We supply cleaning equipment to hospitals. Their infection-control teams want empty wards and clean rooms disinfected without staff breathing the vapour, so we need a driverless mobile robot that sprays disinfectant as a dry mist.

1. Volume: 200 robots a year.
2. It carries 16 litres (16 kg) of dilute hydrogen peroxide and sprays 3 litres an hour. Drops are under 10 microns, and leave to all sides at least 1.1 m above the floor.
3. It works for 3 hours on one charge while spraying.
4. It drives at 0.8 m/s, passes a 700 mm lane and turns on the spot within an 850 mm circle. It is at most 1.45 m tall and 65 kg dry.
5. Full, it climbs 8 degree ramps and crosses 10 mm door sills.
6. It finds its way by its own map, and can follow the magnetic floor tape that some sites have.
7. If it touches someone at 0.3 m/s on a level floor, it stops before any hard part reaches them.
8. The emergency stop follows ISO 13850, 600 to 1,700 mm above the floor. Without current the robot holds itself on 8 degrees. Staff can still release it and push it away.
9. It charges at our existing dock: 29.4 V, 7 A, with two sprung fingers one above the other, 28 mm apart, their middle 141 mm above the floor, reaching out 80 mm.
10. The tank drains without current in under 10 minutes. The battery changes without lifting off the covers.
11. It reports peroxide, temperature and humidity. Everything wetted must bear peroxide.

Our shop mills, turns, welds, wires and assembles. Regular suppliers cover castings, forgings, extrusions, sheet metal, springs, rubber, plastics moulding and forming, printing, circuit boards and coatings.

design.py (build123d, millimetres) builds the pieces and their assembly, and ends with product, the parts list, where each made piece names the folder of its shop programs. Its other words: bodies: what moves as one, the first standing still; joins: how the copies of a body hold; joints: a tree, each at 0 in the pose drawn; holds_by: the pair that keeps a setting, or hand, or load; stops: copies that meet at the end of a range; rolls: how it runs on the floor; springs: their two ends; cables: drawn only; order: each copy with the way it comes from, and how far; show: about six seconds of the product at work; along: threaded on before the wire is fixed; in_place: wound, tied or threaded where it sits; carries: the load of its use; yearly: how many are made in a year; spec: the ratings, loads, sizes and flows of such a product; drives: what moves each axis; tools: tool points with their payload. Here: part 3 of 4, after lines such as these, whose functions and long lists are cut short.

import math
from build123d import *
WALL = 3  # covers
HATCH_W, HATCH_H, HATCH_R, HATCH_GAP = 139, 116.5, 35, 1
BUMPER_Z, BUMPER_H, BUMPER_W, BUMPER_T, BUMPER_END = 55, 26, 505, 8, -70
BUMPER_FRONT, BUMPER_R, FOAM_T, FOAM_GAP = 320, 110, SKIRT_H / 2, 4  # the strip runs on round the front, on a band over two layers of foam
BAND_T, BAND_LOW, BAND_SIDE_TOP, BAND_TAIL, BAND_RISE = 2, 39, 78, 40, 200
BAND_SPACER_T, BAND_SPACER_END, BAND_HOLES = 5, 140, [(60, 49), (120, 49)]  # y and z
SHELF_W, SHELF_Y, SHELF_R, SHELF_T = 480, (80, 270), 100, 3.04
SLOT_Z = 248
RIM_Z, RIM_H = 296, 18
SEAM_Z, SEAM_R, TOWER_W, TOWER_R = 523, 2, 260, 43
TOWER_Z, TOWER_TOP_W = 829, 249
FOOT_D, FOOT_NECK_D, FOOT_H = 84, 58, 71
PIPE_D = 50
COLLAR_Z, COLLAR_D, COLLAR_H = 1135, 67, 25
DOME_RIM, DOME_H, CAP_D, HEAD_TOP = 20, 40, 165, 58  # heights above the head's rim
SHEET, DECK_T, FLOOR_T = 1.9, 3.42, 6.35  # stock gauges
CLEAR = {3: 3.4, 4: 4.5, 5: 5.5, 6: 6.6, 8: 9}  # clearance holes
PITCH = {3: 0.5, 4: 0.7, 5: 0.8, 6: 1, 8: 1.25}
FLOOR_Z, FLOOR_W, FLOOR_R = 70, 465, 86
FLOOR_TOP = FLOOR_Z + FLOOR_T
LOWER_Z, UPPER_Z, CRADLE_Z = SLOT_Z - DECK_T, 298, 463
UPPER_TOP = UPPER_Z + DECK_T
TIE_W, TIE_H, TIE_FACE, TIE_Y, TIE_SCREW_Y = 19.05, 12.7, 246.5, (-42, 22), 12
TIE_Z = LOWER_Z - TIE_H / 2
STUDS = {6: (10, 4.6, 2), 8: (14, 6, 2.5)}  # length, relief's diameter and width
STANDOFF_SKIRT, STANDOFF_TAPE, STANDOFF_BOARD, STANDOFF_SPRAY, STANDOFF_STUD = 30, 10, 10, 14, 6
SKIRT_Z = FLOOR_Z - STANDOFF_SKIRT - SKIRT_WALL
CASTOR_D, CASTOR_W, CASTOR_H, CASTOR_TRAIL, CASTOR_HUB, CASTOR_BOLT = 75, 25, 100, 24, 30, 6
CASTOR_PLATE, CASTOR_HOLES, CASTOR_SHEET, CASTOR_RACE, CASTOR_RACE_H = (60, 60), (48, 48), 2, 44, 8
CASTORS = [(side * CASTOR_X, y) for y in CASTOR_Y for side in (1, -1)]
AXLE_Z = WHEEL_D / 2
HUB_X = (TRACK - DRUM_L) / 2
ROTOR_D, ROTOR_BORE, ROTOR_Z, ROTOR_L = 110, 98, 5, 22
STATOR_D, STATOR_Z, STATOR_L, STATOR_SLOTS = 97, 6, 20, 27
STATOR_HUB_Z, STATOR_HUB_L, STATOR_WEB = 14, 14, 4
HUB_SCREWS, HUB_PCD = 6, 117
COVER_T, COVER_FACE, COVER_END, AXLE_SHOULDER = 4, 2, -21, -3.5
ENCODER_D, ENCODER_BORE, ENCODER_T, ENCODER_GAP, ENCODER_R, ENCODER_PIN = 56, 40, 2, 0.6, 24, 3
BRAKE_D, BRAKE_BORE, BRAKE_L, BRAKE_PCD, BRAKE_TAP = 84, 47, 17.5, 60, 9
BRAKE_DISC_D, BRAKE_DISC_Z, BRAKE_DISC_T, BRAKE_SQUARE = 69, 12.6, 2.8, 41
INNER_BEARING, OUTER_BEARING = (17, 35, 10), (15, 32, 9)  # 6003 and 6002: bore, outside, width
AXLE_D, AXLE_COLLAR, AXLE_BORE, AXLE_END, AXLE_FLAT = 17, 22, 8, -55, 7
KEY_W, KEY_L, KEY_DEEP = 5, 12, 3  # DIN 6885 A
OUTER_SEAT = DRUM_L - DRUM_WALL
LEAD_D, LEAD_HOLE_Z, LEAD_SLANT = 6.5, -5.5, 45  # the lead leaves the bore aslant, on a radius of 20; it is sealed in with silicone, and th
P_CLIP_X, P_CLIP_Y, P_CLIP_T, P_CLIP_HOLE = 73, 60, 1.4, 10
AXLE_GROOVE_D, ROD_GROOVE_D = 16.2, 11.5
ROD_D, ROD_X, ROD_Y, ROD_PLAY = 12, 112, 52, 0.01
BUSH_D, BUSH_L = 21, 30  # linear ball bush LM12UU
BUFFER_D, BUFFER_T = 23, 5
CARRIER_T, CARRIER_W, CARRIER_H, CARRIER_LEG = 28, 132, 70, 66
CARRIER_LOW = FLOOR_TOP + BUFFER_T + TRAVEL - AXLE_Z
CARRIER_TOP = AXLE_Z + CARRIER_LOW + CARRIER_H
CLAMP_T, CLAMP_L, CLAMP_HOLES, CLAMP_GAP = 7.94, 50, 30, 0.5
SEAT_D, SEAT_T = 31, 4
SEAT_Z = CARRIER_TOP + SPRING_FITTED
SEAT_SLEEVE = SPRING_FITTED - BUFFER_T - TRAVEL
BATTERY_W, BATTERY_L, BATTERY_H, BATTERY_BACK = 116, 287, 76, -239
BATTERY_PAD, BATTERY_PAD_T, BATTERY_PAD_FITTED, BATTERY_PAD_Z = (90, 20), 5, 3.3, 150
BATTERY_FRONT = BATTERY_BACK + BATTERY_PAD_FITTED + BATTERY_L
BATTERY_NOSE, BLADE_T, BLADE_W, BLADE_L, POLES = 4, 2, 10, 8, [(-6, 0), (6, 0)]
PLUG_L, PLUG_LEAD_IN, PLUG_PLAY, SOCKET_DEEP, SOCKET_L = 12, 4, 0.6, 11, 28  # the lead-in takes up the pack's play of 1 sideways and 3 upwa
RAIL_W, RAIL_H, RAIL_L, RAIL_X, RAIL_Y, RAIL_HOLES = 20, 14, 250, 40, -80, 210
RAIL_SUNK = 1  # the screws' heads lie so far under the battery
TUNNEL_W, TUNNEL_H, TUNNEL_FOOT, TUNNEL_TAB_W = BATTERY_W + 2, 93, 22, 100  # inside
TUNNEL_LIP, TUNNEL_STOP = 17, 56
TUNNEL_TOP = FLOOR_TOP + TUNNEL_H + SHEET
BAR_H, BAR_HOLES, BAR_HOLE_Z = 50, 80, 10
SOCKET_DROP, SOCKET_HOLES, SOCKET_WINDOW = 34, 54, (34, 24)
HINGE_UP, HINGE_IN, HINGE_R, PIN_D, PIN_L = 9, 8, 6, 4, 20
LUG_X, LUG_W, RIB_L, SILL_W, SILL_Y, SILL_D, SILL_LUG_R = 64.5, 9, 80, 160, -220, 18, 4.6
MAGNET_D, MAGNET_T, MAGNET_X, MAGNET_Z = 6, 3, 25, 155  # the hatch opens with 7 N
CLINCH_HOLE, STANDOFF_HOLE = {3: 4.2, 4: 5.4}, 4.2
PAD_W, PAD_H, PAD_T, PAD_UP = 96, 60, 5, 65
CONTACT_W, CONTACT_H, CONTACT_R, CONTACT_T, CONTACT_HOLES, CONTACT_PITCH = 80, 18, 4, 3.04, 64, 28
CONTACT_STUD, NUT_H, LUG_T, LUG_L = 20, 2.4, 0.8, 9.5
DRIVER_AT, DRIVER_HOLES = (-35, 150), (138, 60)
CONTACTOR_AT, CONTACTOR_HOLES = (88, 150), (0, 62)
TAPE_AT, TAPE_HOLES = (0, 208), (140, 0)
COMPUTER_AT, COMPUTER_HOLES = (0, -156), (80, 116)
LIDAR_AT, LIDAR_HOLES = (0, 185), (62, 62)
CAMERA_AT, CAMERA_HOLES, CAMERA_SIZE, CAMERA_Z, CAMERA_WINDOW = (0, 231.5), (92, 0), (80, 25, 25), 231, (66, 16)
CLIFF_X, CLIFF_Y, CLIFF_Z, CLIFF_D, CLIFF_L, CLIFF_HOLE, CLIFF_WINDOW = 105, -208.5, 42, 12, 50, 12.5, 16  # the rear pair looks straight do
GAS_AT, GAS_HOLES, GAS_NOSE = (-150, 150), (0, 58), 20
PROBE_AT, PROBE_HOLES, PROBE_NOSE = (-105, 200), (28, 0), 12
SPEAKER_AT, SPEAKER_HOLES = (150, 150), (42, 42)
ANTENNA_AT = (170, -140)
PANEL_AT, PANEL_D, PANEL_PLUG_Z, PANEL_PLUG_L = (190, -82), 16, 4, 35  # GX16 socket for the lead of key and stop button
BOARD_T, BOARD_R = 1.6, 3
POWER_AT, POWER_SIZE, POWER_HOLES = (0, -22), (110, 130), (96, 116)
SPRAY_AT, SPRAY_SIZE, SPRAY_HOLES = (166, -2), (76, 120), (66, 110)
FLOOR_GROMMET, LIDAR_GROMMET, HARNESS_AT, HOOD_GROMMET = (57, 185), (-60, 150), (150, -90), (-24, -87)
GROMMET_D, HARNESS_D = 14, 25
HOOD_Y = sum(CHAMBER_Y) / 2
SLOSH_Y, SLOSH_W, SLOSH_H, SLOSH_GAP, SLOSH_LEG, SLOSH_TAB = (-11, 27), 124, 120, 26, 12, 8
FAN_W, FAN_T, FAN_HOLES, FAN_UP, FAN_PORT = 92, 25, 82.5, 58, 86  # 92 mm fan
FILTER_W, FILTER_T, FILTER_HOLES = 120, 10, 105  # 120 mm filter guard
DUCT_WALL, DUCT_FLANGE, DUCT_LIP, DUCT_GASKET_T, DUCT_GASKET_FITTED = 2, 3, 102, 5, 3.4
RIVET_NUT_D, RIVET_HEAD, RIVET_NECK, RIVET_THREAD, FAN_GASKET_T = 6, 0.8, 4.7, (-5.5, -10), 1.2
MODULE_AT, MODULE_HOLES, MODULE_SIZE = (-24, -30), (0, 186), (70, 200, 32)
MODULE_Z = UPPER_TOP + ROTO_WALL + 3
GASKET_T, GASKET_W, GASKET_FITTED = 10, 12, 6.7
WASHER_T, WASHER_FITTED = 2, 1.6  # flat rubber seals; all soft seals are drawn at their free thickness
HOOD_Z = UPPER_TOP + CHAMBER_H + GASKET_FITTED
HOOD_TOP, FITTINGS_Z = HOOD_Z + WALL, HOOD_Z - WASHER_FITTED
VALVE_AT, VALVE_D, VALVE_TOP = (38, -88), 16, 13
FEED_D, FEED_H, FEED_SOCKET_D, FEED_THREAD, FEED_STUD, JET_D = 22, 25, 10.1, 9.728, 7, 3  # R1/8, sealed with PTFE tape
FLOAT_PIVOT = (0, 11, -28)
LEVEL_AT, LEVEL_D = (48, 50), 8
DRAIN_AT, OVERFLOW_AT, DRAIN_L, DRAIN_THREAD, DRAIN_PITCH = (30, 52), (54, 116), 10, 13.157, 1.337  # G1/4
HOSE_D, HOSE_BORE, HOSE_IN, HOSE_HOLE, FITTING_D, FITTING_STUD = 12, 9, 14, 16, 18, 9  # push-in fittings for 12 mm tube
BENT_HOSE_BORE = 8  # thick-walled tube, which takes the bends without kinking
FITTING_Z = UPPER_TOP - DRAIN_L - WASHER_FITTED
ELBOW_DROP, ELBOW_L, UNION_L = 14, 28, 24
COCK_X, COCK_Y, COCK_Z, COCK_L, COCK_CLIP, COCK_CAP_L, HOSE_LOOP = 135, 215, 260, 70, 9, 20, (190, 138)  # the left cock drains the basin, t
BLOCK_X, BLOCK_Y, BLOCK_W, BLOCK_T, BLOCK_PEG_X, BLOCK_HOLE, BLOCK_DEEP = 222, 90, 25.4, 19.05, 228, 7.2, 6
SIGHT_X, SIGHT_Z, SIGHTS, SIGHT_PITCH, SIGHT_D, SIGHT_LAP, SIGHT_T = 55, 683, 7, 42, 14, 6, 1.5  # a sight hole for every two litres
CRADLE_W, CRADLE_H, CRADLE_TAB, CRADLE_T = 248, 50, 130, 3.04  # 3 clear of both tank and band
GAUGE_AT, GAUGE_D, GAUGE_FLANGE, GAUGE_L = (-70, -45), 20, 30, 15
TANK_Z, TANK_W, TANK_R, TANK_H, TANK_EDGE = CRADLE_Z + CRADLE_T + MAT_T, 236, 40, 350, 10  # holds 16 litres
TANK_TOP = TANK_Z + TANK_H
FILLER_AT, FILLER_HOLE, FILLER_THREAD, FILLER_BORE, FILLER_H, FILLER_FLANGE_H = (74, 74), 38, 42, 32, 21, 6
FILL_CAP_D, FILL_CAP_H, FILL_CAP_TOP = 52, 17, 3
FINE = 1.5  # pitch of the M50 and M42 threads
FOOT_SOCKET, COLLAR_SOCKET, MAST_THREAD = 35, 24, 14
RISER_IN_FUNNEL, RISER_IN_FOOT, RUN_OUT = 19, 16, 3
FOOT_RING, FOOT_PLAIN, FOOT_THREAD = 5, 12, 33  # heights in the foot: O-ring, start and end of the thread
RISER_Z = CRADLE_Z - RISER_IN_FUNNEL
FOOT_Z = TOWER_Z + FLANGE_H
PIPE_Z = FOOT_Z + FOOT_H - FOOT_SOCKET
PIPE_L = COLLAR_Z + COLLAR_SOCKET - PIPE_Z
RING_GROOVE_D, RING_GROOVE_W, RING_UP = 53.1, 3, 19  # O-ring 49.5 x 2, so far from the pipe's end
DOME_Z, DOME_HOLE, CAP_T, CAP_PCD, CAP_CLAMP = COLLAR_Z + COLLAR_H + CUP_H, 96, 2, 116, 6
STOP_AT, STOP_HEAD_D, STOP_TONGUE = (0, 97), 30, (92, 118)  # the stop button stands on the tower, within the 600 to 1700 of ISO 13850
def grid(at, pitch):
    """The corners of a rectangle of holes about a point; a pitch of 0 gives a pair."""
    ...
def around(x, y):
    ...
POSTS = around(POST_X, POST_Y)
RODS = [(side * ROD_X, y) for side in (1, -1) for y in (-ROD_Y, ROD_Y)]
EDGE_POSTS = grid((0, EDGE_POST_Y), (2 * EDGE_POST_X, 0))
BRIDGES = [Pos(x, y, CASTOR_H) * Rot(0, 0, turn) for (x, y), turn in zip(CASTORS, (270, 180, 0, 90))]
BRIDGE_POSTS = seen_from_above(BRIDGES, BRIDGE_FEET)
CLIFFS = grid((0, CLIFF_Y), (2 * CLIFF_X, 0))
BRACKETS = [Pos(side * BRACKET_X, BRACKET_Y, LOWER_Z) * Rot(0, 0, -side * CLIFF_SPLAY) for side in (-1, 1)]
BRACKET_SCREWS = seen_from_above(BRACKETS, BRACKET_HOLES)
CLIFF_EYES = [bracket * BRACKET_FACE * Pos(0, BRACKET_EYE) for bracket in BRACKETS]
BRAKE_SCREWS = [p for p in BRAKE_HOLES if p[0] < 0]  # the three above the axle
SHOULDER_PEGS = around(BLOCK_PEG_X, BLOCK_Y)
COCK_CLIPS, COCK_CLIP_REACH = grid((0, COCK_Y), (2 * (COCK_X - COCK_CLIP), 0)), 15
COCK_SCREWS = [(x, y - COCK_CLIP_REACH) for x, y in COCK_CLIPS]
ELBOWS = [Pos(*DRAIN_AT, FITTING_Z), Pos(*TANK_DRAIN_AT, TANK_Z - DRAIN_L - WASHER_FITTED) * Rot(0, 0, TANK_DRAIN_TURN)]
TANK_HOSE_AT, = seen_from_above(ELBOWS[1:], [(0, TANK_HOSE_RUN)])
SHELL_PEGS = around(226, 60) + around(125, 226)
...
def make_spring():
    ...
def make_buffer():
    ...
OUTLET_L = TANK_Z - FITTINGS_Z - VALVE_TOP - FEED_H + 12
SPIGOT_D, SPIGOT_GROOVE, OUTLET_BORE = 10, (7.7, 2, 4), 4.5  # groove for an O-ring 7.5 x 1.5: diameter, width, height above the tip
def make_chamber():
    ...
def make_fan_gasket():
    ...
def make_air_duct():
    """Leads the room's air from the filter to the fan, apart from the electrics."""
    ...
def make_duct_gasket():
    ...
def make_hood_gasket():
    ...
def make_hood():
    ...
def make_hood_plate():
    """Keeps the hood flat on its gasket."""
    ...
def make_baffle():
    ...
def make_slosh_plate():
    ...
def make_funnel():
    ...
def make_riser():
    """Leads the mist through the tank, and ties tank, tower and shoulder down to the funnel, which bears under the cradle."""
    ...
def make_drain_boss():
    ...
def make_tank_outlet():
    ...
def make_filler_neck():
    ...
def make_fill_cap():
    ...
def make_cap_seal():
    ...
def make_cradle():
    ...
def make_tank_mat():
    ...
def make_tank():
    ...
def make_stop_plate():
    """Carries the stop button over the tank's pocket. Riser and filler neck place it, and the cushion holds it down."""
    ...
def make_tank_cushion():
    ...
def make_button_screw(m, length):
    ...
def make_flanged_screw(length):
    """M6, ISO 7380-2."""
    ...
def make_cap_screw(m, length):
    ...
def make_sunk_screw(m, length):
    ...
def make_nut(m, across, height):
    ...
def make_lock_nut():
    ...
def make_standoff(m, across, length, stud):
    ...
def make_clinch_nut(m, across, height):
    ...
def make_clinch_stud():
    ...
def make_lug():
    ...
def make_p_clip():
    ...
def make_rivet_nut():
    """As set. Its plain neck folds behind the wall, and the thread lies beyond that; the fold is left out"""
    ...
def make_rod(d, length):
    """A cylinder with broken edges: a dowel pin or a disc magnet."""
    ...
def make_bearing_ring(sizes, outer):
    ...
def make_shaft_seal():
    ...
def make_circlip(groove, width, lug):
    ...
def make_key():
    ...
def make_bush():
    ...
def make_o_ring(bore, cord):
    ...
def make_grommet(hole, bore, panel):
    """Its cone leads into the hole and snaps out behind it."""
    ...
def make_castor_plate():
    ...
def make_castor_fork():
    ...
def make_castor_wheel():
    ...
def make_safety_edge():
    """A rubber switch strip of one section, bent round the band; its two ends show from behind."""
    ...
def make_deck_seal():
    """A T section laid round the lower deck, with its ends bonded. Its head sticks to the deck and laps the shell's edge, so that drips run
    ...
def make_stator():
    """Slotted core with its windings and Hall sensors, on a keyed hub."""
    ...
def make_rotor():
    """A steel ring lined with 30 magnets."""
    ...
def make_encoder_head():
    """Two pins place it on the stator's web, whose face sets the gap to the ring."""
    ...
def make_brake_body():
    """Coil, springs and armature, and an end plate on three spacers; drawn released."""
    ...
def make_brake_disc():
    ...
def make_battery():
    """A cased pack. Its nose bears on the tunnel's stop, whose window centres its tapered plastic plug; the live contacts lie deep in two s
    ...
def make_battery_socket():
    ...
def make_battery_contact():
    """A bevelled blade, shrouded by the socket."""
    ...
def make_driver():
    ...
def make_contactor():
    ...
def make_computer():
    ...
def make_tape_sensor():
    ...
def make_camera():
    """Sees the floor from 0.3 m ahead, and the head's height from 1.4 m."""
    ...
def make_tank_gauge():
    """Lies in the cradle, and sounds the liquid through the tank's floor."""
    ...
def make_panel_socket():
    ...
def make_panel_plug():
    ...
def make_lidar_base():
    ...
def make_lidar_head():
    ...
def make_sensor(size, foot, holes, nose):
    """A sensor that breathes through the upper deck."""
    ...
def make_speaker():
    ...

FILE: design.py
def make_antenna():
    return turned([(0, -8), (3, -8), (3, 0), (7, 0), (7, 16), (4.5, 18), (4, 66, 3), (0, 66)])


def make_switch_body(rise):
    """The collar and threaded barrel of a 22 mm panel switch."""
    return turned([(0, -13), (11, -13), (11, 0), (14.75, 0), (14.75, rise, 1.2), (9.2, rise), (9.2, rise - 6), (0, rise - 6)])


def make_switch_contacts():
    with BuildPart() as part:
        with Locations((0, 0, -13)):
            Box(29.5, 29.5, 6, align=UNDER)
        with Locations((0, 0, -19)), GridLocations(10, 0, 2, 1):
            Box(9.7, 38, 28, align=UNDER)
    return part.part


def make_stop_head():
    return turned([(0, 10.2), (9, 10.2), (9, 20), (STOP_HEAD_D / 2, 20, 1.5), (STOP_HEAD_D / 2, 39, 7), (0, 39)])


def make_key_lock():
    with BuildPart() as part:
        with Locations((0, 0, 3)):
            Cylinder(9, 9, align=ON_BASE)
        with BuildSketch(Plane.XZ):  # the key
            add(outline([(-4, 11), (4, 11), (4, 20), (11, 22, 3), (11, 42, 8), (-11, 42, 8), (-11, 22, 3), (-4, 20)]))
        extrude(amount=1, both=True)
    return part.part


def fan_square():
    return pierced(rounded(FAN_W, FAN_W, 5), [(grid((0, 0), (FAN_HOLES, FAN_HOLES)), 4.3)])


def make_fan_frame():
    with BuildPart() as part:
        extrude(fan_square(), FAN_T)
        Hole(44.1)
        with PolarLocations(0, 2, 45, 180):
            Box(FAN_W, 4, 3, align=ON_BASE)  # struts
        add(turned([(0, 0), (18.5, 0), (18.5, 3), (4, 3), (4, 14), (5, 14), (5, 16), (0, 16)]))
    return part.part


def make_fan_rotor():
    with BuildPart() as part:
        with PolarLocations(0, 7), Locations(Pos(30, 0, 14) * Rot(40, 0, 0)):
            Box(25, 22, 1.2)
        add(turned([(4.1, 3.2), (18.5, 3.2), (18.5, FAN_T - 1, 2), (0, FAN_T - 1), (0, 16.1), (5.1, 16.1), (5.1, 13.9), (4.1, 13.9)]))
    return part.part


def make_fan_filter():
    """Its louvres shed drips, and pull off by hand to change the mat behind them."""
    opening = FILTER_HOLES - 13
    with BuildPart() as part:
        extrude(rounded(FILTER_W, FILTER_W, 6), FILTER_T)
        fillet(level(part, FILTER_T), 2)
        Box(opening, opening, 3 * FILTER_T, mode=Mode.SUBTRACT)
        with GridLocations(0, 11, 1, 8), Locations(Pos(0, 0, 6) * Rot(30, 0, 0)):
            Box(opening + 2, 13, 1.2)
        with Locations(Rot(180, 0, 0)), GridLocations(FILTER_HOLES, FILTER_HOLES, 2, 2):
            CounterBoreHole(CLEAR[4] / 2, 5, RIVET_HEAD)
    return part.part


def make_atomiser():
    """Ten ceramic discs, each under its retaining ring, in a potted stainless case."""
    width, length, height = MODULE_SIZE
    with BuildPart() as part:
        extrude(rounded(width, length, 10), height)
        fillet(level(part, height), 2)
        with Locations((0, 0, height)), GridLocations(38, 38, 2, 5):
            CounterBoreHole(6, 11, 1, 4)
        with Locations(*[(x, y, height) for x, y in grid((0, 0), MODULE_HOLES)]):
            Hole(3, 12)
    return part.part

def make_feed_valve():
    """Shuts the tank off whenever it has no current. The tank's outlet plugs into its top; drawn open."""
    r, socket = FEED_D / 2, FEED_SOCKET_D / 2
    with BuildPart() as part:
        Cylinder(r, FEED_H, align=ON_BASE)
        Cylinder(FEED_THREAD / 2, FEED_STUD, align=UNDER)
        with Locations(Pos(0, 0, 10) * Rot(0, 90, 0)):
            add(turned([(0, 0), (7, 0), (7, 15), (r, 15, 1), (r, 47, 1), (0, 47)]))  # coil
        add(turned([(0, -FEED_STUD), (JET_D / 2, -FEED_STUD), (JET_D / 2, FEED_H - 14), (socket, FEED_H - 14), (socket, FEED_H - 1.5), (socket + 0.8, FEED_H), (0, FEED_H)]), mode=Mode.SUBTRACT)
    return part.part


def make_valve_body():
    """Hangs through the hood. The feed valve screws into its top; its jet points down."""
    jet, (_, y, z) = FLOAT_PIVOT[2] + 3, FLOAT_PIVOT
    with BuildPart() as part:
        add(turned([(JET_D / 2, jet), (3, jet), (8, jet + 6), (8, -3), (13, -3), (13, 0), (VALVE_D / 2, 0), (VALVE_D / 2, VALVE_TOP),
                    (FEED_THREAD / 2, VALVE_TOP), (FEED_THREAD / 2, VALVE_TOP - FEED_STUD - 2), (2.5, VALVE_TOP - FEED_STUD - 2), (2.5, jet + 6), (JET_D / 2, jet + 4)]))
        for side in (-1, 1):  # cheeks for the arm's pin
            with BuildSketch(Plane.YZ.offset(side * 4.2)):
                add(outline([(3, -10), (y + 4, -10, 3), (y + 4, z - 4, 3), (y - 4, z - 4, 3), (3, jet + 6)]))
            extrude(amount=side * 2.5)
        with Locations(Pos(FLOAT_PIVOT) * Rot(0, 90, 0)):
            Cylinder(1.5, 10)
    return part.part


def make_valve_float():
    """The arm shuts the jet when the liquid stands 30 over the atomiser."""
    _, y, z = FLOAT_PIVOT
    with BuildPart() as part:
        with BuildSketch(Plane.YZ):
            add(outline([(y + 3, z + 3, 2), (y + 3, z - 3, 2), (-14, z - 3), (-36, z - 26), (-40, z - 21), (-16, z + 3)]))
            drilled([(y, z)], 3.2)
        extrude(amount=4, both=True)
        with Locations(Pos(0, -30, z - 28) * Rot(90, 0, 0)):
            add(turned([(0, 0), (17, 0, 12), (17, 42, 12), (0, 42)]))
    return part.part


def make_level_switch():
    """Two reed floats on one stem: the lower stops the atomiser, the upper shuts the feed valve."""
    with BuildPart() as part:
        add(turned([(0, 14), (LEVEL_D / 2, 14), (LEVEL_D / 2, 0), (8, 0), (8, -4), (3.5, -4), (3.5, -82), (0, -82)]))
        with Locations((0, 0, -42), (0, 0, -68)):
            Cylinder(9, 14)
    return part.part


def push_in(length):
    """A body along z whose upper end takes the tube, with its collet and O-ring."""
    r, bore = FITTING_D / 2, HOSE_BORE / 2
    return turned([(bore, 0), (r, 0), (r, length, 1), (HOSE_D / 2 + 0.5, length), (HOSE_D / 2, length - 1), (HOSE_D / 2, length - HOSE_IN), (bore, length - HOSE_IN)])


def fitting_stud():
    """G1/4 above a hexagon, whose face bears on the sealing washer."""
    with BuildPart() as part:
        with BuildSketch():
            RegularPolygon(10, 6, major_radius=False)
        extrude(amount=-4)
        Cylinder(DRAIN_THREAD / 2, FITTING_STUD + WASHER_FITTED, align=ON_BASE)
        Hole(HOSE_BORE / 2)
    return part.part


def make_overflow_union():
    with BuildPart() as part:
        add(fitting_stud())
        add(push_in(UNION_L), rotation=(180, 0, 0))
    return part.part


def make_drain_elbow():
    """Swivels on its stud once that is tight."""
    with BuildPart() as part:
        Box(FITTING_D + 1, FITTING_D - 4, ELBOW_DROP + 10, align=UNDER)
        add(fitting_stud())
        with Locations(Pos(0, 0, -ELBOW_DROP) * Rot(-90, 0, 0)):
            add(push_in(ELBOW_L))
            Cylinder(HOSE_BORE / 2 - 0.5, ELBOW_L, align=ON_BASE, mode=Mode.SUBTRACT)
        Cylinder(HOSE_BORE / 2, ELBOW_DROP + 5, align=UNDER, mode=Mode.SUBTRACT)
    return part.part


def hose(side, elbow, *corners):
    """From an elbow to its cock in the lidar slot, under the beam. To drain, the cock is unclipped, uncapped and held over a bucket; z = 0 at the floor."""
    start, (out, back) = (elbow * Pos(0, ELBOW_L - HOSE_IN, -ELBOW_DROP)).position, HOSE_LOOP
    way = [(*corners[0], start.Z), *corners[1:], (side * out, back, COCK_Z), (side * out, COCK_Y, COCK_Z), (side * (COCK_X - HOSE_IN), COCK_Y, COCK_Z)]
    with BuildPart() as part:
        with BuildLine():
            FilletPolyline(start, *way, radius=3 * HOSE_D)
        with BuildSketch(Plane(start, z_dir=Plane(elbow).y_dir)):
            Circle(HOSE_D / 2)
            Circle(BENT_HOSE_BORE / 2, mode=Mode.SUBTRACT)
        sweep()
    return part.part


def make_drain_hose():
    return hose(-1, ELBOWS[0], (DRAIN_AT[0], HOSE_LOOP[1]))


def make_tank_hose():
    """Empties the tank in four minutes, past every valve and without current."""
    return hose(1, ELBOWS[1], TANK_HOSE_AT, (*TANK_HOSE_AT, COCK_Z))


COCK_STEM = Pos(0, -FITTING_D / 2, 32) * Rot(90, 0, 0)  # the handle is stowed facing inward


def make_drain_valve():
    """The hose enters at z = 0; the far end is the spout."""
    with BuildPart() as part:
        with Locations(Pos(0, 0, COCK_L - 22) * Rot(180, 0, 0)):
            add(push_in(COCK_L - 22))
        with Locations((0, 0, COCK_L - 22)):
            add(ring(HOSE_D, HOSE_BORE, 22))
        with Locations(COCK_STEM):
            Cylinder(6, 6)
            Cylinder(3.1, 7, mode=Mode.SUBTRACT)
    return part.part


def make_drain_handle():
    with BuildPart() as part:
        Cylinder(3, 7)
        with Locations((0, 0, 3.2)):
            Box(20, 5, 8, align=ON_BASE)
    return part.part


def make_drain_cap():
    """Locks onto the spout by its collet, so that a stowed cock neither drips nor runs."""
    with BuildPart() as part:
        add(push_in(COCK_CAP_L))
        Cylinder(FITTING_D / 2, 3, align=ON_BASE)
    return part.part


def make_cock_clip():
    """A springy C about the cock's axis, on a foot with one screw."""
    r, drop, reach = FITTING_D / 2, COCK_Z - SLOT_Z, COCK_CLIP_REACH
    with BuildPart() as part:
        with BuildSketch(Plane.YZ):
            Circle(r + 1.5)
            add(outline([(-reach - 5, -drop), (5, -drop), (5, 3 - drop), (-reach - 5, 3 - drop)]))
            with Locations((0, -r)):
                Rectangle(10, 4)
            Circle(r, mode=Mode.SUBTRACT)
            Rectangle(FITTING_D - 2, FITTING_D, align=(Align.CENTER, Align.MIN), mode=Mode.SUBTRACT)
        extrude(amount=6, both=True)
        with Locations((0, -reach)):
            Hole(CLEAR[3] / 2)
    return part.part


# ---------------------------------------------------------------- where the copies stand
FLIP = Rot(180, 0, 0)
SIDES = [Rot(0, 0, 0), Rot(0, 0, 180)]  # right, left
HUBS = [side * Pos(HUB_X, 0, AXLE_Z) * Rot(0, 90, 0) for side in SIDES]
CARRIERS = [side * Pos(ROD_X, 0, AXLE_Z) for side in SIDES]
CASTOR_PLACES = [Pos(x, y, CASTOR_H) * Rot(0, 0, 90) for x, y in CASTORS]
FOAM_PLACES = [Pos(0, 0, SKIRT_Z + (layer + over) * FOAM_T) * Rot(0, 180 * over, 0) for layer in (0, 1) for over in (0, 1)]  # the left ones are turned over
BAND_SPACER_X = BUMPER_W / 2 - BUMPER_T - BAND_T
STOP = Pos(*STOP_AT, TANK_TOP + SHEET) * Rot(0, 0, 90)
SOCKET = Pos(0, BATTERY_FRONT + SHEET, FLOOR_TOP + TUNNEL_H - SOCKET_DROP) * Rot(-90, 0, 0)
BAR = Pos(0, BATTERY_BACK, TUNNEL_TOP + BAR_HOLE_Z) * Rot(90, 0, 0)
FAN_SCREWS = [FAN * Pos(p) for p in grid((0, 0), (FAN_HOLES, FAN_HOLES))]
LUGS = [FRONT * Rot(0, 0, a) * Pos(CONTACT_HOLES / 2, CONTACT_PITCH / 2, -WALL - NUT_H) * FLIP for a in (0, 180)]
P_CLIPS = [Pos(side * P_CLIP_X, P_CLIP_Y, LOWER_Z) * turn for side, turn in ((1, Rot(0, 180, 0)), (-1, FLIP))]
VALVE, COCKS = Pos(*VALVE_AT, FITTINGS_Z) * Rot(0, 0, 180), [Pos(side * COCK_X, COCK_Y, COCK_Z) * Rot(0, -side * 90, 0) for side in (-1, 1)]
PORTS = [ELBOWS[0], Pos(*OVERFLOW_AT, FITTING_Z), ELBOWS[1]]
SHELF_Z = SKIRT_Z - SHELF_T
OVERFLOW_END = SHELF_Z - 3
POWER_Z, SPRAY_Z = TUNNEL_TOP - SHEET + STANDOFF_BOARD, UPPER_Z + STANDOFF_SPRAY
TAPE_Z, MODULE_TOP = FLOOR_Z - STANDOFF_TAPE, MODULE_Z + MODULE_SIZE[2]
CAP_ROOF = TANK_TOP + FILLER_H + WASHER_FITTED
POWER_PLUGS = {"battery": (-28, 54), "contactor": (2, 54), "driver": (29, 54), "sprayer": (46, 16), "dock": (-46, 2), "panel": (48, -8), "link": (48, -27), "coil": (48, -42),
               "computer": (0, -58), "bus": (-48, -14), "tape": (-48, -30), "edge": (-48, -44), "right brake": (38, -15), "left brake": (-37, -15),
               "cliff 1": (-17, -58), "cliff 2": (17, -58), "cliff 3": (-30, -58), "cliff 4": (30, -58)}
SPRAY_PLUGS = {"power": (-14, -52), "link": (14, -53), "atomiser": (-30, -12), "fan": (-31, 10), "level": (-31, 23), "gas": (-31, 39), "climate": (-10, 54), "speaker": (12, 54),
               "feed": (31, -38), "tank": (32, 32)}


def on(points, z, piece, turn=Rot()):
    """Copies of a piece at (x, y) points on one level."""
    return [Pos(x, y, z) * turn * piece for x, y in points]


def at(places, piece, z=0, turn=Rot()):
    """Copies of a piece at places, each z along the place's own axis."""
    return [place * Pos(0, 0, z) * turn * piece for place in places]


if __name__ == "__main__":
    m3x6, m3x8, m4x8, m6x12 = make_button_screw(3, 6), make_button_screw(3, 8), make_button_screw(4, 8), make_button_screw(6, 12)
    assembly = Compound(children=[
        Pos(0, 0, FLOOR_Z) * make_floor_plate(),  # Floor plate-1
        *on(POSTS, FLOOR_TOP, make_chassis_post()),  # Chassis post
        *on(POSTS, FLOOR_Z, make_cap_screw(8, 20), FLIP),  # Post screw
        *on(BRIDGE_POSTS, FLOOR_TOP, make_bridge_post()),  # Bridge post
        *at(BRIDGES, make_castor_bridge()),  # Castor bridge
        *on(BRIDGE_POSTS, CASTOR_H + FLOOR_T, make_button_screw(6, 16)),  # Bridge screw
        *at(CASTOR_PLACES, make_castor_plate()),  # Castor plate
        *at(CASTOR_PLACES, make_castor_fork()),  # Castor fork
        *at(CASTOR_PLACES, make_castor_wheel()),  # Castor wheel
        *on([p for castor in CASTORS for p in grid(castor, CASTOR_HOLES)], CASTOR_H - CASTOR_SHEET, make_button_screw(6, 8), FLIP),  # Castor screw
        *on(CLIFFS, CLIFF_Z, cliff_sensor := make_rod(CLIFF_D, CLIFF_L)),  # Cliff sensor
        *at(CLIFF_EYES, cliff_sensor, (SHEET - CLIFF_L) / 2),  # Cliff sensor
        *on(CLIFFS, FLOOR_TOP, cliff_nut := make_nut(CLIFF_D, 17, 4)),  # Cliff nut
        *at(CLIFF_EYES, cliff_nut, 0, FLIP),  # Cliff nut
        *on(CLIFFS, FLOOR_Z, cliff_nut, FLIP),  # Cliff nut
        *at(CLIFF_EYES, cliff_nut, SHEET),  # Cliff nut
        *at(BRACKETS, make_cliff_bracket()),  # Cliff bracket
        *on(BRACKET_SCREWS, LOWER_Z - SHEET, m3x5 := make_button_screw(3, 5), FLIP),  # Bracket screw
        *on(RODS, FLOOR_TOP, make_guide_rod()),  # Guide rod
        *on(RODS, FLOOR_Z, make_flanged_screw(16), FLIP),  # Rod screw
        *on(RODS, SLOT_Z, make_flanged_screw(12)),  # Deck screw
        *on(RODS, FLOOR_TOP, buffer := make_buffer()),  # Buffer
        *on(RODS, SEAT_Z - SEAT_SLEEVE - BUFFER_T, buffer),  # Buffer
        *on(RODS, AXLE_Z + CARRIER_LOW, bush := make_bush()),  # Bush
        *on(RODS, CARRIER_TOP - BUSH_L, bush),  # Bush
        *on(RODS, CARRIER_TOP, make_spring()),  # Spring
        *on(RODS, SEAT_Z, make_spring_seat()),  # Spring seat
        *on(RODS, SEAT_Z + SEAT_T, make_circlip(ROD_GROOVE_D, 1.8, 3.3)),  # Rod circlip
        *at(CARRIERS, make_carrier()),  # Carrier
        *at(CARRIERS, make_axle_clamp(), -AXLE_FLAT - CLAMP_T),  # Axle clamp
        *at([c * Pos(p) for c in CARRIERS for p in around(0, CLAMP_HOLES / 2)], make_cap_screw(6, 20), -AXLE_FLAT - CLAMP_T, FLIP),  # Clamp screw
        *at(HUBS, make_axle()),  # Axle
        *at([h * Pos(AXLE_D / 2 - KEY_DEEP, 0) for h in HUBS], make_key(), KEY_Z, Rot(0, 90, 0)),  # Stator key
        *at(HUBS, make_stator(), STATOR_Z),  # Stator
        *at(HUBS, make_circlip(AXLE_GROOVE_D, 2.3, 3.8), AXLE_GROOVE_Z),  # Stator circlip
        *at(HUBS, make_encoder_head(), STATOR_HUB_Z),  # Encoder head
        *at(HUBS, ring(ENCODER_D, ENCODER_BORE, ENCODER_T), COVER_FACE),  # Encoder ring
        *at(HUBS, make_rotor(), ROTOR_Z),  # Rotor
        *at(HUBS, make_bearing_ring(INNER_BEARING, False), INNER_SEAT),  # Cover bearing inner
        *at(HUBS, make_bearing_ring(INNER_BEARING, True), INNER_SEAT),  # Cover bearing outer
        *at(HUBS, make_bearing_ring(OUTER_BEARING, False), OUTER_SEAT),  # Drum bearing inner
        *at(HUBS, make_bearing_ring(OUTER_BEARING, True), OUTER_SEAT),  # Drum bearing outer
        *at(HUBS, make_shaft_seal(), COVER_END),  # Shaft seal
        *at(HUBS, make_hub_drum()),  # Hub drum
        *at(HUBS, make_hub_cover()),  # Hub cover
        *at([h * p for h in HUBS for p in PolarLocations(HUB_PCD / 2, HUB_SCREWS)], make_button_screw(3, 10), -COVER_T, FLIP),  # Hub screw
        *at(HUBS, make_tyre()),  # Tyre
        *at(HUBS, make_brake_body(), BRAKE_Z),  # Brake body
        *at(HUBS, make_brake_disc(), BRAKE_Z + BRAKE_DISC_Z),  # Brake disc
        *at([h * Pos(p) for h in HUBS for p in BRAKE_SCREWS], make_sunk_screw(4, 35), BRAKE_Z - CARRIER_T, FLIP),  # Brake screw
        *on(grid((0, RAIL_Y), (2 * RAIL_X, 0)), FLOOR_TOP, make_battery_rail()),  # Battery rail
        Pos(0, SILL_Y, FLOOR_TOP) * make_hatch_sill(),  # Hatch sill-1
        *on(RAIL_SCREWS + SILL_SCREWS, FLOOR_TOP + RAIL_H - RAIL_SUNK, make_sunk_screw(4, 20)),  # Rail screw
        Pos(0, 0, FLOOR_TOP) * make_battery_tunnel(),  # Battery tunnel-1
        *on(TUNNEL_SCREWS, FLOOR_TOP + SHEET, m4x8),  # Tunnel screw
        *on(grid(COMPUTER_AT, COMPUTER_HOLES), TUNNEL_TOP - SHEET, clinch := make_clinch_nut(4, 7.9, 2), FLIP),  # Clinch nut
        *at([BAR * Pos(p) for p in BAR_SCREWS], clinch, -SHEET, FLIP),  # Clinch nut
        *on(grid(POWER_AT, POWER_HOLES), TUNNEL_TOP - SHEET, ring(STANDOFF_HOLE, 3, STANDOFF_BOARD)),  # Clinch standoff
        SOCKET * make_battery_socket(),  # Battery socket-1
        *at([SOCKET * Pos(p) for p in POLES], make_battery_contact(), SOCKET_DEEP),  # Battery contact
        *at([SOCKET * Pos(p) for p in around(SOCKET_HOLES / 2, 0)], make_clinch_nut(3, 6.3, 1.5), -SHEET, FLIP),  # Socket nut
        *at([SOCKET * Pos(p) for p in around(SOCKET_HOLES / 2, 0)], m3x8, 4),  # Socket screw
        Pos(0, BATTERY_FRONT - BATTERY_L / 2, FLOOR_TOP + RAIL_H) * make_battery(),  # Battery-1
        BAR * Pos(0, TUNNEL_LIP - BAR_HOLE_Z - BAR_H / 2) * make_battery_bar(),  # Battery bar-1
        Pos(0, BATTERY_BACK, BATTERY_PAD_Z) * Rot(-90, 0, 0) * make_battery_pad(),  # Battery pad-1
        *at([BAR * Pos(p) for p in BAR_SCREWS], m4x6 := make_button_screw(4, 6), SHEET),  # Bar screw
        BACK * make_hatch(),  # Hatch-1
        BACK * Pos(0, HATCH_H) * make_hatch_pull(),  # Hatch pull-1
        *at(MAGNETS, make_rod(MAGNET_D, MAGNET_T)),  # Hatch magnet
        *at([Pos(HINGE) * Rot(0, a, 0) for a in (90, -90)], make_rod(PIN_D, PIN_L), SILL_W / 2 - PIN_L),  # Hinge pin
        Pos(*COMPUTER_AT, TUNNEL_TOP) * make_computer(),  # Computer-1
        *on(grid(COMPUTER_AT, COMPUTER_HOLES), TUNNEL_TOP + 2, m4x6),  # Computer screw
        Pos(*POWER_AT, POWER_Z) * make_power_board(),  # Power board-1
        *on(grid(POWER_AT, POWER_HOLES), POWER_Z + BOARD_T, m3x6),  # Power board screw
        Pos(*DRIVER_AT, FLOOR_TOP) * make_driver(),  # Motor driver-1
        Pos(*CONTACTOR_AT, FLOOR_TOP) * make_contactor(),  # Contactor-1
        *on(grid(DRIVER_AT, DRIVER_HOLES) + grid(CONTACTOR_AT, CONTACTOR_HOLES), FLOOR_TOP + 3, m4x8),  # Unit screw
        Pos(*FLOOR_GROMMET, FLOOR_Z) * make_grommet(GROMMET_D, 10, FLOOR_T),  # Floor grommet-1
        *on(SHELL_PEGS, FLOOR_TOP, make_cap_screw(4, 6)),  # Shell peg
        Pos(0, 0, FLOOR_TOP) * make_rear_shell(),  # Rear shell-1
        Pos(0, 0, FLOOR_TOP) * make_front_shell(),  # Front shell-1
        FRONT * Pos(0, CAMERA_Z - FRONT.position.Z, -WALL - SIGHT_T) * make_camera_pane(),  # Camera pane-1
        *at([Location(port, FRONT.orientation) for port in CLIFF_PORTS], make_cliff_pane(), -WALL - SIGHT_T),  # Cliff pane
        *at([Pos(0, 0, TIE_Z) * Rot(0, a, 0) for a in (0, 180)], make_shell_tie()),  # Shell tie
        *at(SHELL_SCREWS, make_sunk_screw(3, 10)),  # Shell screw
        FRONT * make_contact_pad(),  # Contact pad-1
        *at([FRONT * Pos(p) for p in around(0, CONTACT_PITCH / 2)], make_charging_contact(), PAD_T),  # Charging contact
        *at([FRONT * Pos(p) for p in PAD_SCREWS], make_clinch_stud(), PAD_T + CONTACT_T, FLIP),  # Contact stud
        *at([FRONT * Pos(p) for p in PAD_SCREWS], make_nut(3, 5.5, NUT_H), -WALL, FLIP),  # Contact nut
        *at(LUGS, make_lug()),  # Contact lug
        *at(LUGS, make_lock_nut(), LUG_T),  # Lug nut
        *on(grid(TAPE_AT, TAPE_HOLES), FLOOR_Z, make_standoff(4, 7, STANDOFF_TAPE, STANDOFF_STUD), FLIP),  # Tape standoff
        Pos(*TAPE_AT, TAPE_Z) * FLIP * make_tape_sensor(),  # Tape sensor-1
        *on(grid(TAPE_AT, TAPE_HOLES), TAPE_Z - 3, m4x8, FLIP),  # Tape screw
        *on(SKIRT_STANDOFFS, FLOOR_Z, make_standoff(4, 7, STANDOFF_SKIRT, STANDOFF_STUD), FLIP),  # Skirt standoff
        Pos(0, 0, SKIRT_Z) * make_skirt(),  # Skirt-1
        *on(SKIRT_SCREWS, SKIRT_Z, m4x8, FLIP),  # Skirt screw
        Pos(0, 0, SHELF_Z) * make_bumper_shelf(),  # Bumper shelf-1
        *on(SHELF_SCREWS, SHELF_Z, make_button_screw(4, 12), FLIP),  # Shelf screw
        *at(FOAM_PLACES, make_bumper_foam()),  # Bumper foam
        Pos(0, 0, 0) * make_bumper_band(),  # Bumper band-1
        *at([Plane.YZ.offset(x).location for x in (BAND_SPACER_X - BAND_SPACER_T, -BAND_SPACER_X)], make_band_spacer()),  # Band spacer
        *at(BAND_SCREWS, m4x20 := make_button_screw(4, 20)),  # Band screw
        Pos(0, 0, BUMPER_Z) * make_safety_edge(),  # Safety edge-1
        Pos(0, 0, LOWER_Z) * make_lower_deck(),  # Lower deck-1
        Pos(0, 0, SLOT_Z) * make_deck_seal(),  # Deck seal-1
        *on(EDGE_POSTS, SLOT_Z, make_edge_post()),  # Edge post
        *on(EDGE_POSTS, LOWER_Z - TIE_H, make_button_screw(4, 25), FLIP),  # Tie screw
        *on(EDGE_POSTS, UPPER_TOP, make_button_screw(4, 10)),  # Edge screw
        *at(P_CLIPS, make_p_clip()),  # Lead clip
        *on(P_CLIP_SCREWS, LOWER_Z - 2 * P_CLIP_T, m3x6, FLIP),  # Clip screw
        Pos(*LIDAR_GROMMET, LOWER_Z) * make_grommet(GROMMET_D, 4, DECK_T),  # Lidar grommet-1
        Pos(*OVERFLOW_AT, LOWER_Z) * make_grommet(HOSE_HOLE, HOSE_D, DECK_T),  # Overflow grommet-1
        Pos(*TANK_HOSE_AT, UPPER_Z) * make_grommet(HOSE_HOLE, HOSE_D, DECK_T),  # Drain grommet-1
        Pos(*CAMERA_AT, LOWER_Z) * FLIP * make_camera(),  # Camera-1
        *on(grid(CAMERA_AT, CAMERA_HOLES), LOWER_Z - 3, m3x6, FLIP),  # Camera screw
        *on(COCK_CLIPS, COCK_Z, make_cock_clip()),  # Cock clip
        *on(COCK_SCREWS, SLOT_Z + 3, m3x6),  # Cock clip screw
        *[Pos(*HARNESS_AT, z) * make_grommet(HARNESS_D, 19, DECK_T) for z in (LOWER_Z, UPPER_Z)],  # Harness grommet
        Pos(0, CORE_Y, SLOT_Z) * make_core(),  # Core-1
        *on(CORE_SCREWS, SLOT_Z + WALL, m3x6),  # Core screw
        *on(POSTS, SLOT_Z, make_slot_post()),  # Slot post
        Pos(*LIDAR_AT, SLOT_Z) * make_lidar_base(),  # Lidar base-1
        Pos(*LIDAR_AT, SLOT_Z) * make_lidar_head(),  # Lidar head-1
        *on(grid(LIDAR_AT, LIDAR_HOLES), SLOT_Z + 3, m3x6),  # Lidar screw
        Pos(0, 0, UPPER_Z) * make_upper_deck(),  # Upper deck-1
        *on(grid(SPRAY_AT, SPRAY_HOLES), UPPER_Z, ring(STANDOFF_HOLE, 3, STANDOFF_SPRAY)),  # Board standoff
        Pos(*SPRAY_AT, SPRAY_Z) * make_spray_board(),  # Spray board-1
        *on(grid(SPRAY_AT, SPRAY_HOLES), SPRAY_Z + BOARD_T, m3x6),  # Spray board screw
        Pos(*GAS_AT, UPPER_TOP) * make_sensor((40, 46, 30), (40, 68), GAS_HOLES, GAS_NOSE),  # Peroxide sensor-1
        Pos(*PROBE_AT, UPPER_TOP) * make_sensor((18, 18, 20), (38, 18), PROBE_HOLES, PROBE_NOSE),  # Climate probe-1
        Pos(*SPEAKER_AT, UPPER_TOP) * make_speaker(),  # Speaker-1
        *on(SENSOR_SCREWS, UPPER_TOP + 2, m3x5),  # Sensor screw
        Pos(*ANTENNA_AT, UPPER_TOP) * make_antenna(),  # Antenna-1
        Pos(*ANTENNA_AT, UPPER_Z) * FLIP * make_nut(6, 10, 3),  # Antenna nut-1
        Pos(*PANEL_AT, UPPER_TOP) * make_panel_socket(),  # Panel socket-1
        Pos(*PANEL_AT, UPPER_Z) * FLIP * make_nut(PANEL_D, 19, 3),  # Panel nut-1
        Pos(*PANEL_AT, UPPER_TOP + PANEL_PLUG_Z) * make_panel_plug(),  # Panel plug-1
        *on(SHOULDER_PEGS, UPPER_TOP, make_cap_screw(4, 5)),  # Shoulder peg
        Pos(0, 0, UPPER_TOP) * make_chamber(),  # Chamber-1
        *at(PORTS, make_drain_boss(), WASHER_FITTED + DRAIN_L),  # Drain boss
        *at(PORTS, ring(19, 13.2, WASHER_T)),  # Drain seal
        Pos(*OVERFLOW_AT, FITTING_Z) * make_overflow_union(),  # Overflow union-1
        Pos(*OVERFLOW_AT, OVERFLOW_END) * ring(HOSE_D, HOSE_BORE, FITTING_Z - UNION_L + HOSE_IN - OVERFLOW_END),  # Overflow hose-1
        *at(ELBOWS, make_drain_elbow()),  # Drain elbow
        Pos(0, 0, 0) * make_drain_hose(),  # Drain hose-1
        Pos(0, 0, 0) * make_tank_hose(),  # Tank hose-1

        *at(COCKS, make_drain_valve()),  # Drain valve
        *at([cock * COCK_STEM for cock in COCKS], make_drain_handle()),  # Drain handle
        *at(COCKS, make_drain_cap(), COCK_L - HOSE_IN + COCK_CAP_L, FLIP),  # Drain cap
        Pos(*MODULE_AT, MODULE_Z) * make_atomiser(),  # Atomiser-1
        *on(MODULE_POSTS, MODULE_TOP, make_atomiser_post()),  # Atomiser post
        *on(MODULE_POSTS, HOOD_TOP + SHEET, m5x12 := make_button_screw(5, 12)),  # Atomiser screw
        *at(FAN_SCREWS, rivet_nut := make_rivet_nut()),  # Rivet nut
        FAN * make_fan_gasket(),  # Fan gasket-1
        *at([FAN], make_fan_frame(), RIVET_HEAD),  # Fan frame
        *at([FAN], make_fan_rotor(), RIVET_HEAD),  # Fan rotor
        DUCT * make_air_duct(),  # Air duct-1
        INLET * Pos(0, 0, -WALL - DUCT_GASKET_FITTED) * make_duct_gasket(),  # Duct gasket-1
        *at(FAN_SCREWS, make_button_screw(4, 40), RIVET_HEAD + FAN_T + DUCT_FLANGE),  # Fan screw
        *on(HOOD_SCREWS, UPPER_TOP, make_hood_post()),  # Hood post
        *on(HOOD_SCREWS, UPPER_Z, m5x12, FLIP),  # Hood screw
        *on(HOOD_SCREWS, HOOD_TOP + SHEET, m5x12),  # Hood screw
        Pos(0, HOOD_Y, HOOD_Z - (GASKET_T + GASKET_FITTED) / 2) * make_hood_gasket(),  # Hood gasket-1
        Pos(0, 0, HOOD_Z) * make_hood(),  # Hood-1
        Pos(0, 0, HOOD_Z - WALL) * make_baffle(),  # Baffle-1
        *[Pos(0, y + WALL / 2, HOOD_Z) * Rot(90, 0, 0) * make_slosh_plate() for y in SLOSH_Y],  # Slosh plate
        Pos(0, 0, HOOD_TOP) * make_hood_plate(),  # Hood plate-1
        Pos(0, 0, HOOD_TOP) * make_funnel(),  # Funnel-1
        Pos(*HOOD_GROMMET, HOOD_Z) * make_grommet(GROMMET_D, 6, WALL),  # Hood grommet-1
        VALVE * make_valve_body(),  # Float valve-1
        VALVE * make_valve_float(),  # Float arm-1
        VALVE * ring(26, VALVE_D, WASHER_T),  # Float valve seal-1
        Pos(*VALVE_AT, HOOD_TOP) * make_nut(VALVE_D, 22, 6),  # Float valve nut-1
        Pos(*VALVE_AT, FITTINGS_Z + VALVE_TOP) * make_feed_valve(),  # Feed valve-1
        Pos(*LEVEL_AT, FITTINGS_Z) * make_level_switch(),  # Level switch-1
        Pos(*LEVEL_AT, FITTINGS_Z) * ring(16, LEVEL_D, WASHER_T),  # Level switch seal-1
        Pos(*LEVEL_AT, HOOD_TOP) * make_nut(LEVEL_D, 12, 4),  # Level switch nut-1
        *on(POSTS, UPPER_TOP, make_column()),  # Column
        Pos(0, 0, CRADLE_Z) * make_cradle(),  # Cradle-1
        *on(POSTS, CRADLE_Z + CRADLE_T, m6x12),  # Cradle screw
        Pos(0, 0, RIM_Z) * make_shoulder(),  # Shoulder-1
        *at([side * Pos(BLOCK_X, y, UPPER_TOP) for side in SIDES for y in (-BLOCK_Y, BLOCK_Y)], make_shoulder_block()),  # Shoulder block
        *at(FILTER_SCREWS, rivet_nut),  # Rivet nut
        INLET * make_fan_filter(),  # Fan filter-1
        *at(FILTER_SCREWS, m4x20, FILTER_T),  # Filter screw
        KEY_SWITCH * make_switch_body(9),  # Key body-1
        KEY_SWITCH * make_key_lock(),  # Key lock-1
        *at([KEY_SWITCH], switch_nut := ring(29, 22, 6), -WALL, FLIP),  # Key nut
        KEY_SWITCH * make_switch_contacts(),  # Key contacts-1
        Pos(0, 0, CRADLE_Z + CRADLE_T) * make_tank_mat(),  # Tank mat-1
        Pos(*GAUGE_AT, CRADLE_Z + CRADLE_T) * make_tank_gauge(),  # Tank gauge-1
        Pos(0, 0, TANK_Z) * make_tank(),  # Tank-1
        Pos(*VALVE_AT, TANK_Z) * make_tank_outlet(),  # Tank outlet-1
        Pos(*VALVE_AT, TANK_Z - OUTLET_L + SPIGOT_GROOVE[2] + SPIGOT_GROOVE[1] / 2) * make_o_ring(7.5, 1.5),  # Outlet ring-1
        Pos(*FILLER_AT, TANK_TOP) * make_filler_neck(),  # Filler neck-1
        Pos(*FILLER_AT, CAP_ROOF - WASHER_T) * make_cap_seal(),  # Cap seal-1
        Pos(*FILLER_AT, CAP_ROOF + FILL_CAP_TOP - FILL_CAP_H) * make_fill_cap(),  # Fill cap-1
        Pos(0, 0, TANK_TOP) * make_stop_plate(),  # Stop plate-1
        STOP * make_switch_body(11),  # Stop body-1
        STOP * make_stop_head(),  # Stop head-1
        *at([STOP], switch_nut, -SHEET, FLIP),  # Stop nut
        STOP * make_switch_contacts(),  # Stop contacts-1
        Pos(0, 0, TANK_TOP + SHEET) * make_tank_cushion(),  # Tank cushion-1
        Pos(0, 0, RISER_Z) * make_riser(),  # Riser-1
        Pos(0, 0, SEAM_Z) * make_tower(),  # Tower-1
        Pos(0, 0, SEAM_Z) * make_tower_front(),  # Tower front-1
        Pos(0, 0, SEAM_Z) * SIGHT * Pos(0, 0, -WALL - SIGHT_T) * make_level_window(),  # Level window-1
        Pos(0, 0, TOWER_Z) * make_foot_flange(),  # Foot flange-1
        Pos(0, 0, FOOT_Z) * make_pipe_foot(),  # Pipe foot-1
        *[Pos(0, 0, z) * make_o_ring(PIPE_D - 0.5, 2) for z in (PIPE_Z + RING_UP, PIPE_Z + PIPE_L - RING_UP, FOOT_Z + FOOT_RING)],  # Pipe ring
        Pos(0, 0, PIPE_Z) * make_mist_pipe(),  # Mist pipe-1
        Pos(0, 0, COLLAR_Z) * make_collar(),  # Collar-1
        Pos(0, 0, DOME_Z) * make_head(),  # Head-1
        *on(CAP_SCREWS, DOME_Z + DOME_H, rivet_nut),  # Rivet nut
        *at(BAND_NUTS, rivet_nut),  # Rivet nut
        Pos(0, 0, DOME_Z) * make_top_cap(),  # Top cap-1
        *on(CAP_SCREWS, DOME_Z + CAP_SEAT, m4x20),  # Cap screw
    ])


# ---------------------------------------------------------------- the product
def n(name, *numbers):
    return [f"{name}-{k}" for k in numbers]


def run(name, last, first=1):
    return n(name, *range(first, last + 1))


def made(name, material, finish, **more):
    return {name: {"folder": name.lower().replace(" ", "_"), "material": material, "finish": finish, **more}}


def bought(what, *names, **more):
    return {name: {"bought": what, **more} for name in names}


def unit(what, *parts, **more):
    """The parts of a bought unit: (name, material, finish, grams, threads...)."""
    return {name: {"bought": what, "material": material, "finish": finish, "grams": grams, **({"threads": threads} if threads else {}), **more} for name, material, finish, grams, *threads in parts}


def thread(male, d, start, end, pitch=None, x=0, y=0):
    return {"male": male, "d": d, "pitch": pitch or PITCH[d], "from": [x, y, start], "to": [x, y, end]}


def stud_threads(sizes):
    length, lower, upper = sizes
    stud_l, _, relief = STUDS[lower]
    return [thread(True, lower, -relief, -stud_l), thread(False, upper, length, length - tap_depths(upper)[0])]


def standoff(name, m, across, length, stud, grams):
    return unit(f"nickel-plated brass spacer, {length} long, with an M{m} stud and an M{m} hole", (name, "brass", "nickel", grams, thread(True, m, 0, -stud), thread(False, m, length, max(2, length - 10))))


def put(copies, way=(0, 0, 1), travel=40):
    return {"put": [copies] if isinstance(copies, str) else copies, "from": list(way), "travel": travel}


def group(name, *steps):
    return {"group": name, "steps": list(steps)}


def axis(place, sign=1):
    return [round(sign * v, 5) for v in Plane(place).z_dir]


def hinge(name, on_body, at_point, about, **more):
    return {"name": name, "type": "hinge", "on": on_body, "moves": name, "at": list(at_point), "axis": list(about), **more}


def lead(d, finish, *corners, moving=None, riding=1):
    """A cable along straight runs with bends of three diameters; its first bends may ride on a moving body."""
    points = [Vector(c) for c in corners]
    ways = [(b - a).normalized() for a, b in zip(points, points[1:])]
    through = [(points[0], ways[0])]
    for point, a, b in zip(points[1:], ways, ways[1:]):
        reach = 3.1 * d * math.tan(math.radians(a.get_angle(b)) / 2)
        through += [(point - a * reach, a), (point + b * reach, b)]
    through.append((points[-1], ways[-1]))
    return {"d": d, "finish": finish, "through": [[moving if moving and k <= 2 * riding else "frame", [round(v, 1) for v in p], [round(v, 3) for v in w]] for k, (p, w) in enumerate(through)]}


def power_plug(name, z, dx=0):
    """From a socket of the power board straight up to a height."""
    x, y = POWER_AT[0] + POWER_PLUGS[name][0] + dx, POWER_AT[1] + POWER_PLUGS[name][1]
    return (x, y, POWER_Z + BOARD_T + 4), (x, y, z)


def spray_plug(name, z):
    """From a height straight down into a socket of the spray board."""
    x, y = SPRAY_AT[0] + SPRAY_PLUGS[name][0], SPRAY_AT[1] + SPRAY_PLUGS[name][1]
    return (x, y, z), (x, y, SPRAY_Z + BOARD_T + 4)


def motor_lead(side, *corners):
    """From the stator's web along the outside of the bend in the axle, up in a free length for the springing, through its clip, and down into the driver."""
    x, z, play = side * P_CLIP_X, LOWER_Z - P_CLIP_T - LEAD_D / 2, (AXLE_BORE - LEAD_D) / 2
    bend = LEAD_HOLE_Z + play * math.tan(math.radians(LEAD_SLANT / 2))
    web = (side * (HUB_X + STATOR_HUB_Z), 0, AXLE_Z + play - (STATOR_HUB_Z - bend) * math.tan(math.radians(LEAD_SLANT)))
    return web, (side * (HUB_X + bend), 0, AXLE_Z + play), (x, 0, AXLE_Z + play), (x, 0, z), (x, corners[0][1], z), *corners


def brake_lead(side, name):
    """Up from the brake, over the carrier and between its springs, in a bow for the springing."""
    x = side * (HUB_X + BRAKE_Z + 6)
    return (x, 0, AXLE_Z + BRAKE_D / 2), (x, 0, 175), (side * 95, -15, 222), (side * 66, -42, 205), *power_plug(f"{name} brake", 203)[::-1]


def rear_cliff_lead(k, z):
    x, y = CLIFFS[k - 1]
    return *power_plug(f"cliff {k}", z), (x, y, z), (x, y, CLIFF_Z + CLIFF_L)


def front_cliff_lead(k, side, z):
    end, corner = ((CLIFF_EYES[k - 3] * Pos(0, 0, (SHEET - CLIFF_L) / 2 - back)).position for back in (0, 12))
    return *power_plug(f"cliff {k}", z), (side * 88, -60, z), (side * 88, 100, z), (side * 84, 140, corner.Z), corner, end


def dock_lead(lug, z, dx):
    end, corner = ((lug * Pos(x, 0, 2)).position for x in (LUG_L, LUG_L + 24))
    return *power_plug("dock", z, dx), (corner.X, corner.Y, z), corner, end


def climb(i, j, start, end):
    """One of the four places in the harness grommets."""
    return [(HARNESS_AT[0] + 4 * i, HARNESS_AT[1] + 4 * j, z) for z in (start, end)]


def drive_steps(k):
    """Builds one hub motor and clamps it in its carrier."""
    out, back = axis(HUBS[k - 1]), axis(HUBS[k - 1], -1)
    return group(
        f"drive {k}",
        {"put": n("Axle", k)}, put(n("Stator key", k), DOWN, 10),
        group(f"stator {k}", {"put": n("Stator", k)}, put(n("Encoder head", k), back, 25)), put(f"@stator {k}", out),
        put(n("Stator circlip", k), out, 20),
        group(f"drum {k}", {"put": n("Hub drum", k)}, put(n("Tyre", k), out), put(n("Drum bearing inner", k) + n("Drum bearing outer", k), back, 45), put(n("Rotor", k), back)),
        put(f"@drum {k}", out, 50),
        group(f"cover {k}", {"put": n("Hub cover", k)}, put(n("Cover bearing inner", k) + n("Cover bearing outer", k), out, 20), put(n("Shaft seal", k), back, 12), put(n("Encoder ring", k), out, 10)),
        put(f"@cover {k}", back, 65), put(run("Hub screw", 6 * k, 6 * k - 5), back, 15), put(n("Brake body", k) + n("Brake disc", k), back, 55),
        group(f"carrier {k}", {"put": n("Carrier", k)}, put(n("Bush", 2 * k - 1, 2 * k), DOWN, 35), put(n("Bush", 2 * k + 3, 2 * k + 4), UP, 35)),
        put(f"@carrier {k}", UP, 55), put(n("Axle clamp", k), DOWN, 10), put(n("Clamp screw", 2 * k - 1, 2 * k), DOWN, 25), put(run("Brake screw", 3 * k, 3 * k - 2), back, 40))


def cliff_steps(k):
    """Clamps a front cliff sensor in its bracket."""
    out, back = axis(CLIFF_EYES[k - 1]), axis(CLIFF_EYES[k - 1], -1)
    return group(f"cliff {k}", {"put": n("Cliff bracket", k)}, put(n("Cliff sensor", k + 2), back, 30), put(n("Cliff nut", k + 2), back, 30), put(n("Cliff nut", k + 6), out, 30))


UP, DOWN, AHEAD, BEHIND = (0, 0, 1), (0, 0, -1), (0, 1, 0), (0, -1, 0)
WHEELS = {1: "right", 2: "left"}
ROLLERS = dict(enumerate(CASTOR_PLACES, 1))
DRAINS = {1: "drain", 2: "tank drain"}
STEEL, ALUMINIUM, ALUMINIUM_SHEET, STAINLESS, ACETAL = "mild steel S235", "aluminium 6061-T6", "aluminium 5052-H32", "stainless steel 304", "acetal (POM)"
WHITE, BLACK, GREY, NATURAL = "#f2f2f2 plastic", "black plastic", "grey plastic", "#e6e4da plastic"
CORD, RED = "black rubber", "red plastic"
ACID_PROOF = {"material": "stainless steel 316", "finish": "stainless steel"}
FITTING_THREAD = thread(True, DRAIN_THREAD, 0, FITTING_STUD + WASHER_FITTED, DRAIN_PITCH)
DRIVER_TOP, CONTACTOR_TOP = FLOOR_TOP + 37, FLOOR_TOP + 65
LIDAR_TURNS = 1440

product = {
    "name": "Hospital disinfection robot",
    "yearly": 200,
    "pieces": {
        **made("Skirt", "ABS", WHITE), **made("Rear shell", "ABS", WHITE), **made("Front shell", "ABS", WHITE), **made("Core", "ABS", WHITE), **made("Shoulder", "ABS", WHITE), **made("Shoulder block", "ABS", WHITE),
        **made("Tower", "ABS", "#f2f2f2 paint"), **made("Tower front", "ABS", "#f2f2f2 paint"), **made("Level window", "acrylic", "clear"), **made("Bumper foam", "foam", "#f2f2f2 foam"),
        **made("Bumper band", "PC", WHITE), **made("Band spacer", "ABS", WHITE), **made("Bumper shelf", ALUMINIUM_SHEET, "anodised aluminium"), **made("Stop plate", ALUMINIUM_SHEET, "anodised aluminium"),
        **made("Camera pane", "acrylic", "clear"), **made("Cliff pane", "acrylic", "clear"), **made("Cliff bracket", STEEL, "zinc steel"),
        **made("Hatch", "ABS", "#f2f2f2 paint"), **made("Hatch pull", "PA12", "dark grey plastic"), **made("Hatch sill", "PA12", GREY),
        **made("Foot flange", "PP", WHITE),
        **made("Pipe foot", "PP", WHITE, threads=[thread(False, PIPE_D, FOOT_PLAIN, FOOT_THREAD - RUN_OUT, FINE), thread(False, PIPE_D, FOOT_H - FOOT_SOCKET + MAST_THREAD, FOOT_H - FOOT_SOCKET + RUN_OUT, FINE)]),
        **made("Mist pipe", "PVC", WHITE, threads=[thread(True, PIPE_D, 0, MAST_THREAD + RUN_OUT, FINE), thread(True, PIPE_D, PIPE_L, PIPE_L - MAST_THREAD - RUN_OUT, FINE)]),
        **made("Collar", "PP", WHITE, threads=[thread(False, PIPE_D, COLLAR_SOCKET - MAST_THREAD, COLLAR_SOCKET - RUN_OUT, FINE)]), **made("Head", "PP", WHITE), **made("Top cap", "PA12", WHITE),
        **made("Floor plate", STEEL, "dark grey paint"), **made("Lower deck", STEEL, "#f2f2f2 paint"), **made("Upper deck", STEEL, "dark grey paint"),
        **made("Chassis post", ALUMINIUM, "aluminium", threads=[thread(False, 8, CHASSIS_POST[0], CHASSIS_POST[0] - tap_depths(8)[0])]),
        **made("Slot post", ALUMINIUM, "aluminium", threads=stud_threads(SLOT_POST)), **made("Column", ALUMINIUM, "aluminium", threads=stud_threads(COLUMN)),
        **made("Edge post", ALUMINIUM, "aluminium"), **made("Hood post", ALUMINIUM, "aluminium"), **made("Shell tie", ALUMINIUM, "aluminium"),
        **made("Castor bridge", STEEL, "zinc steel"), **made("Bridge post", "stainless steel 303", "stainless steel", threads=stud_threads(BRIDGE_POST)),
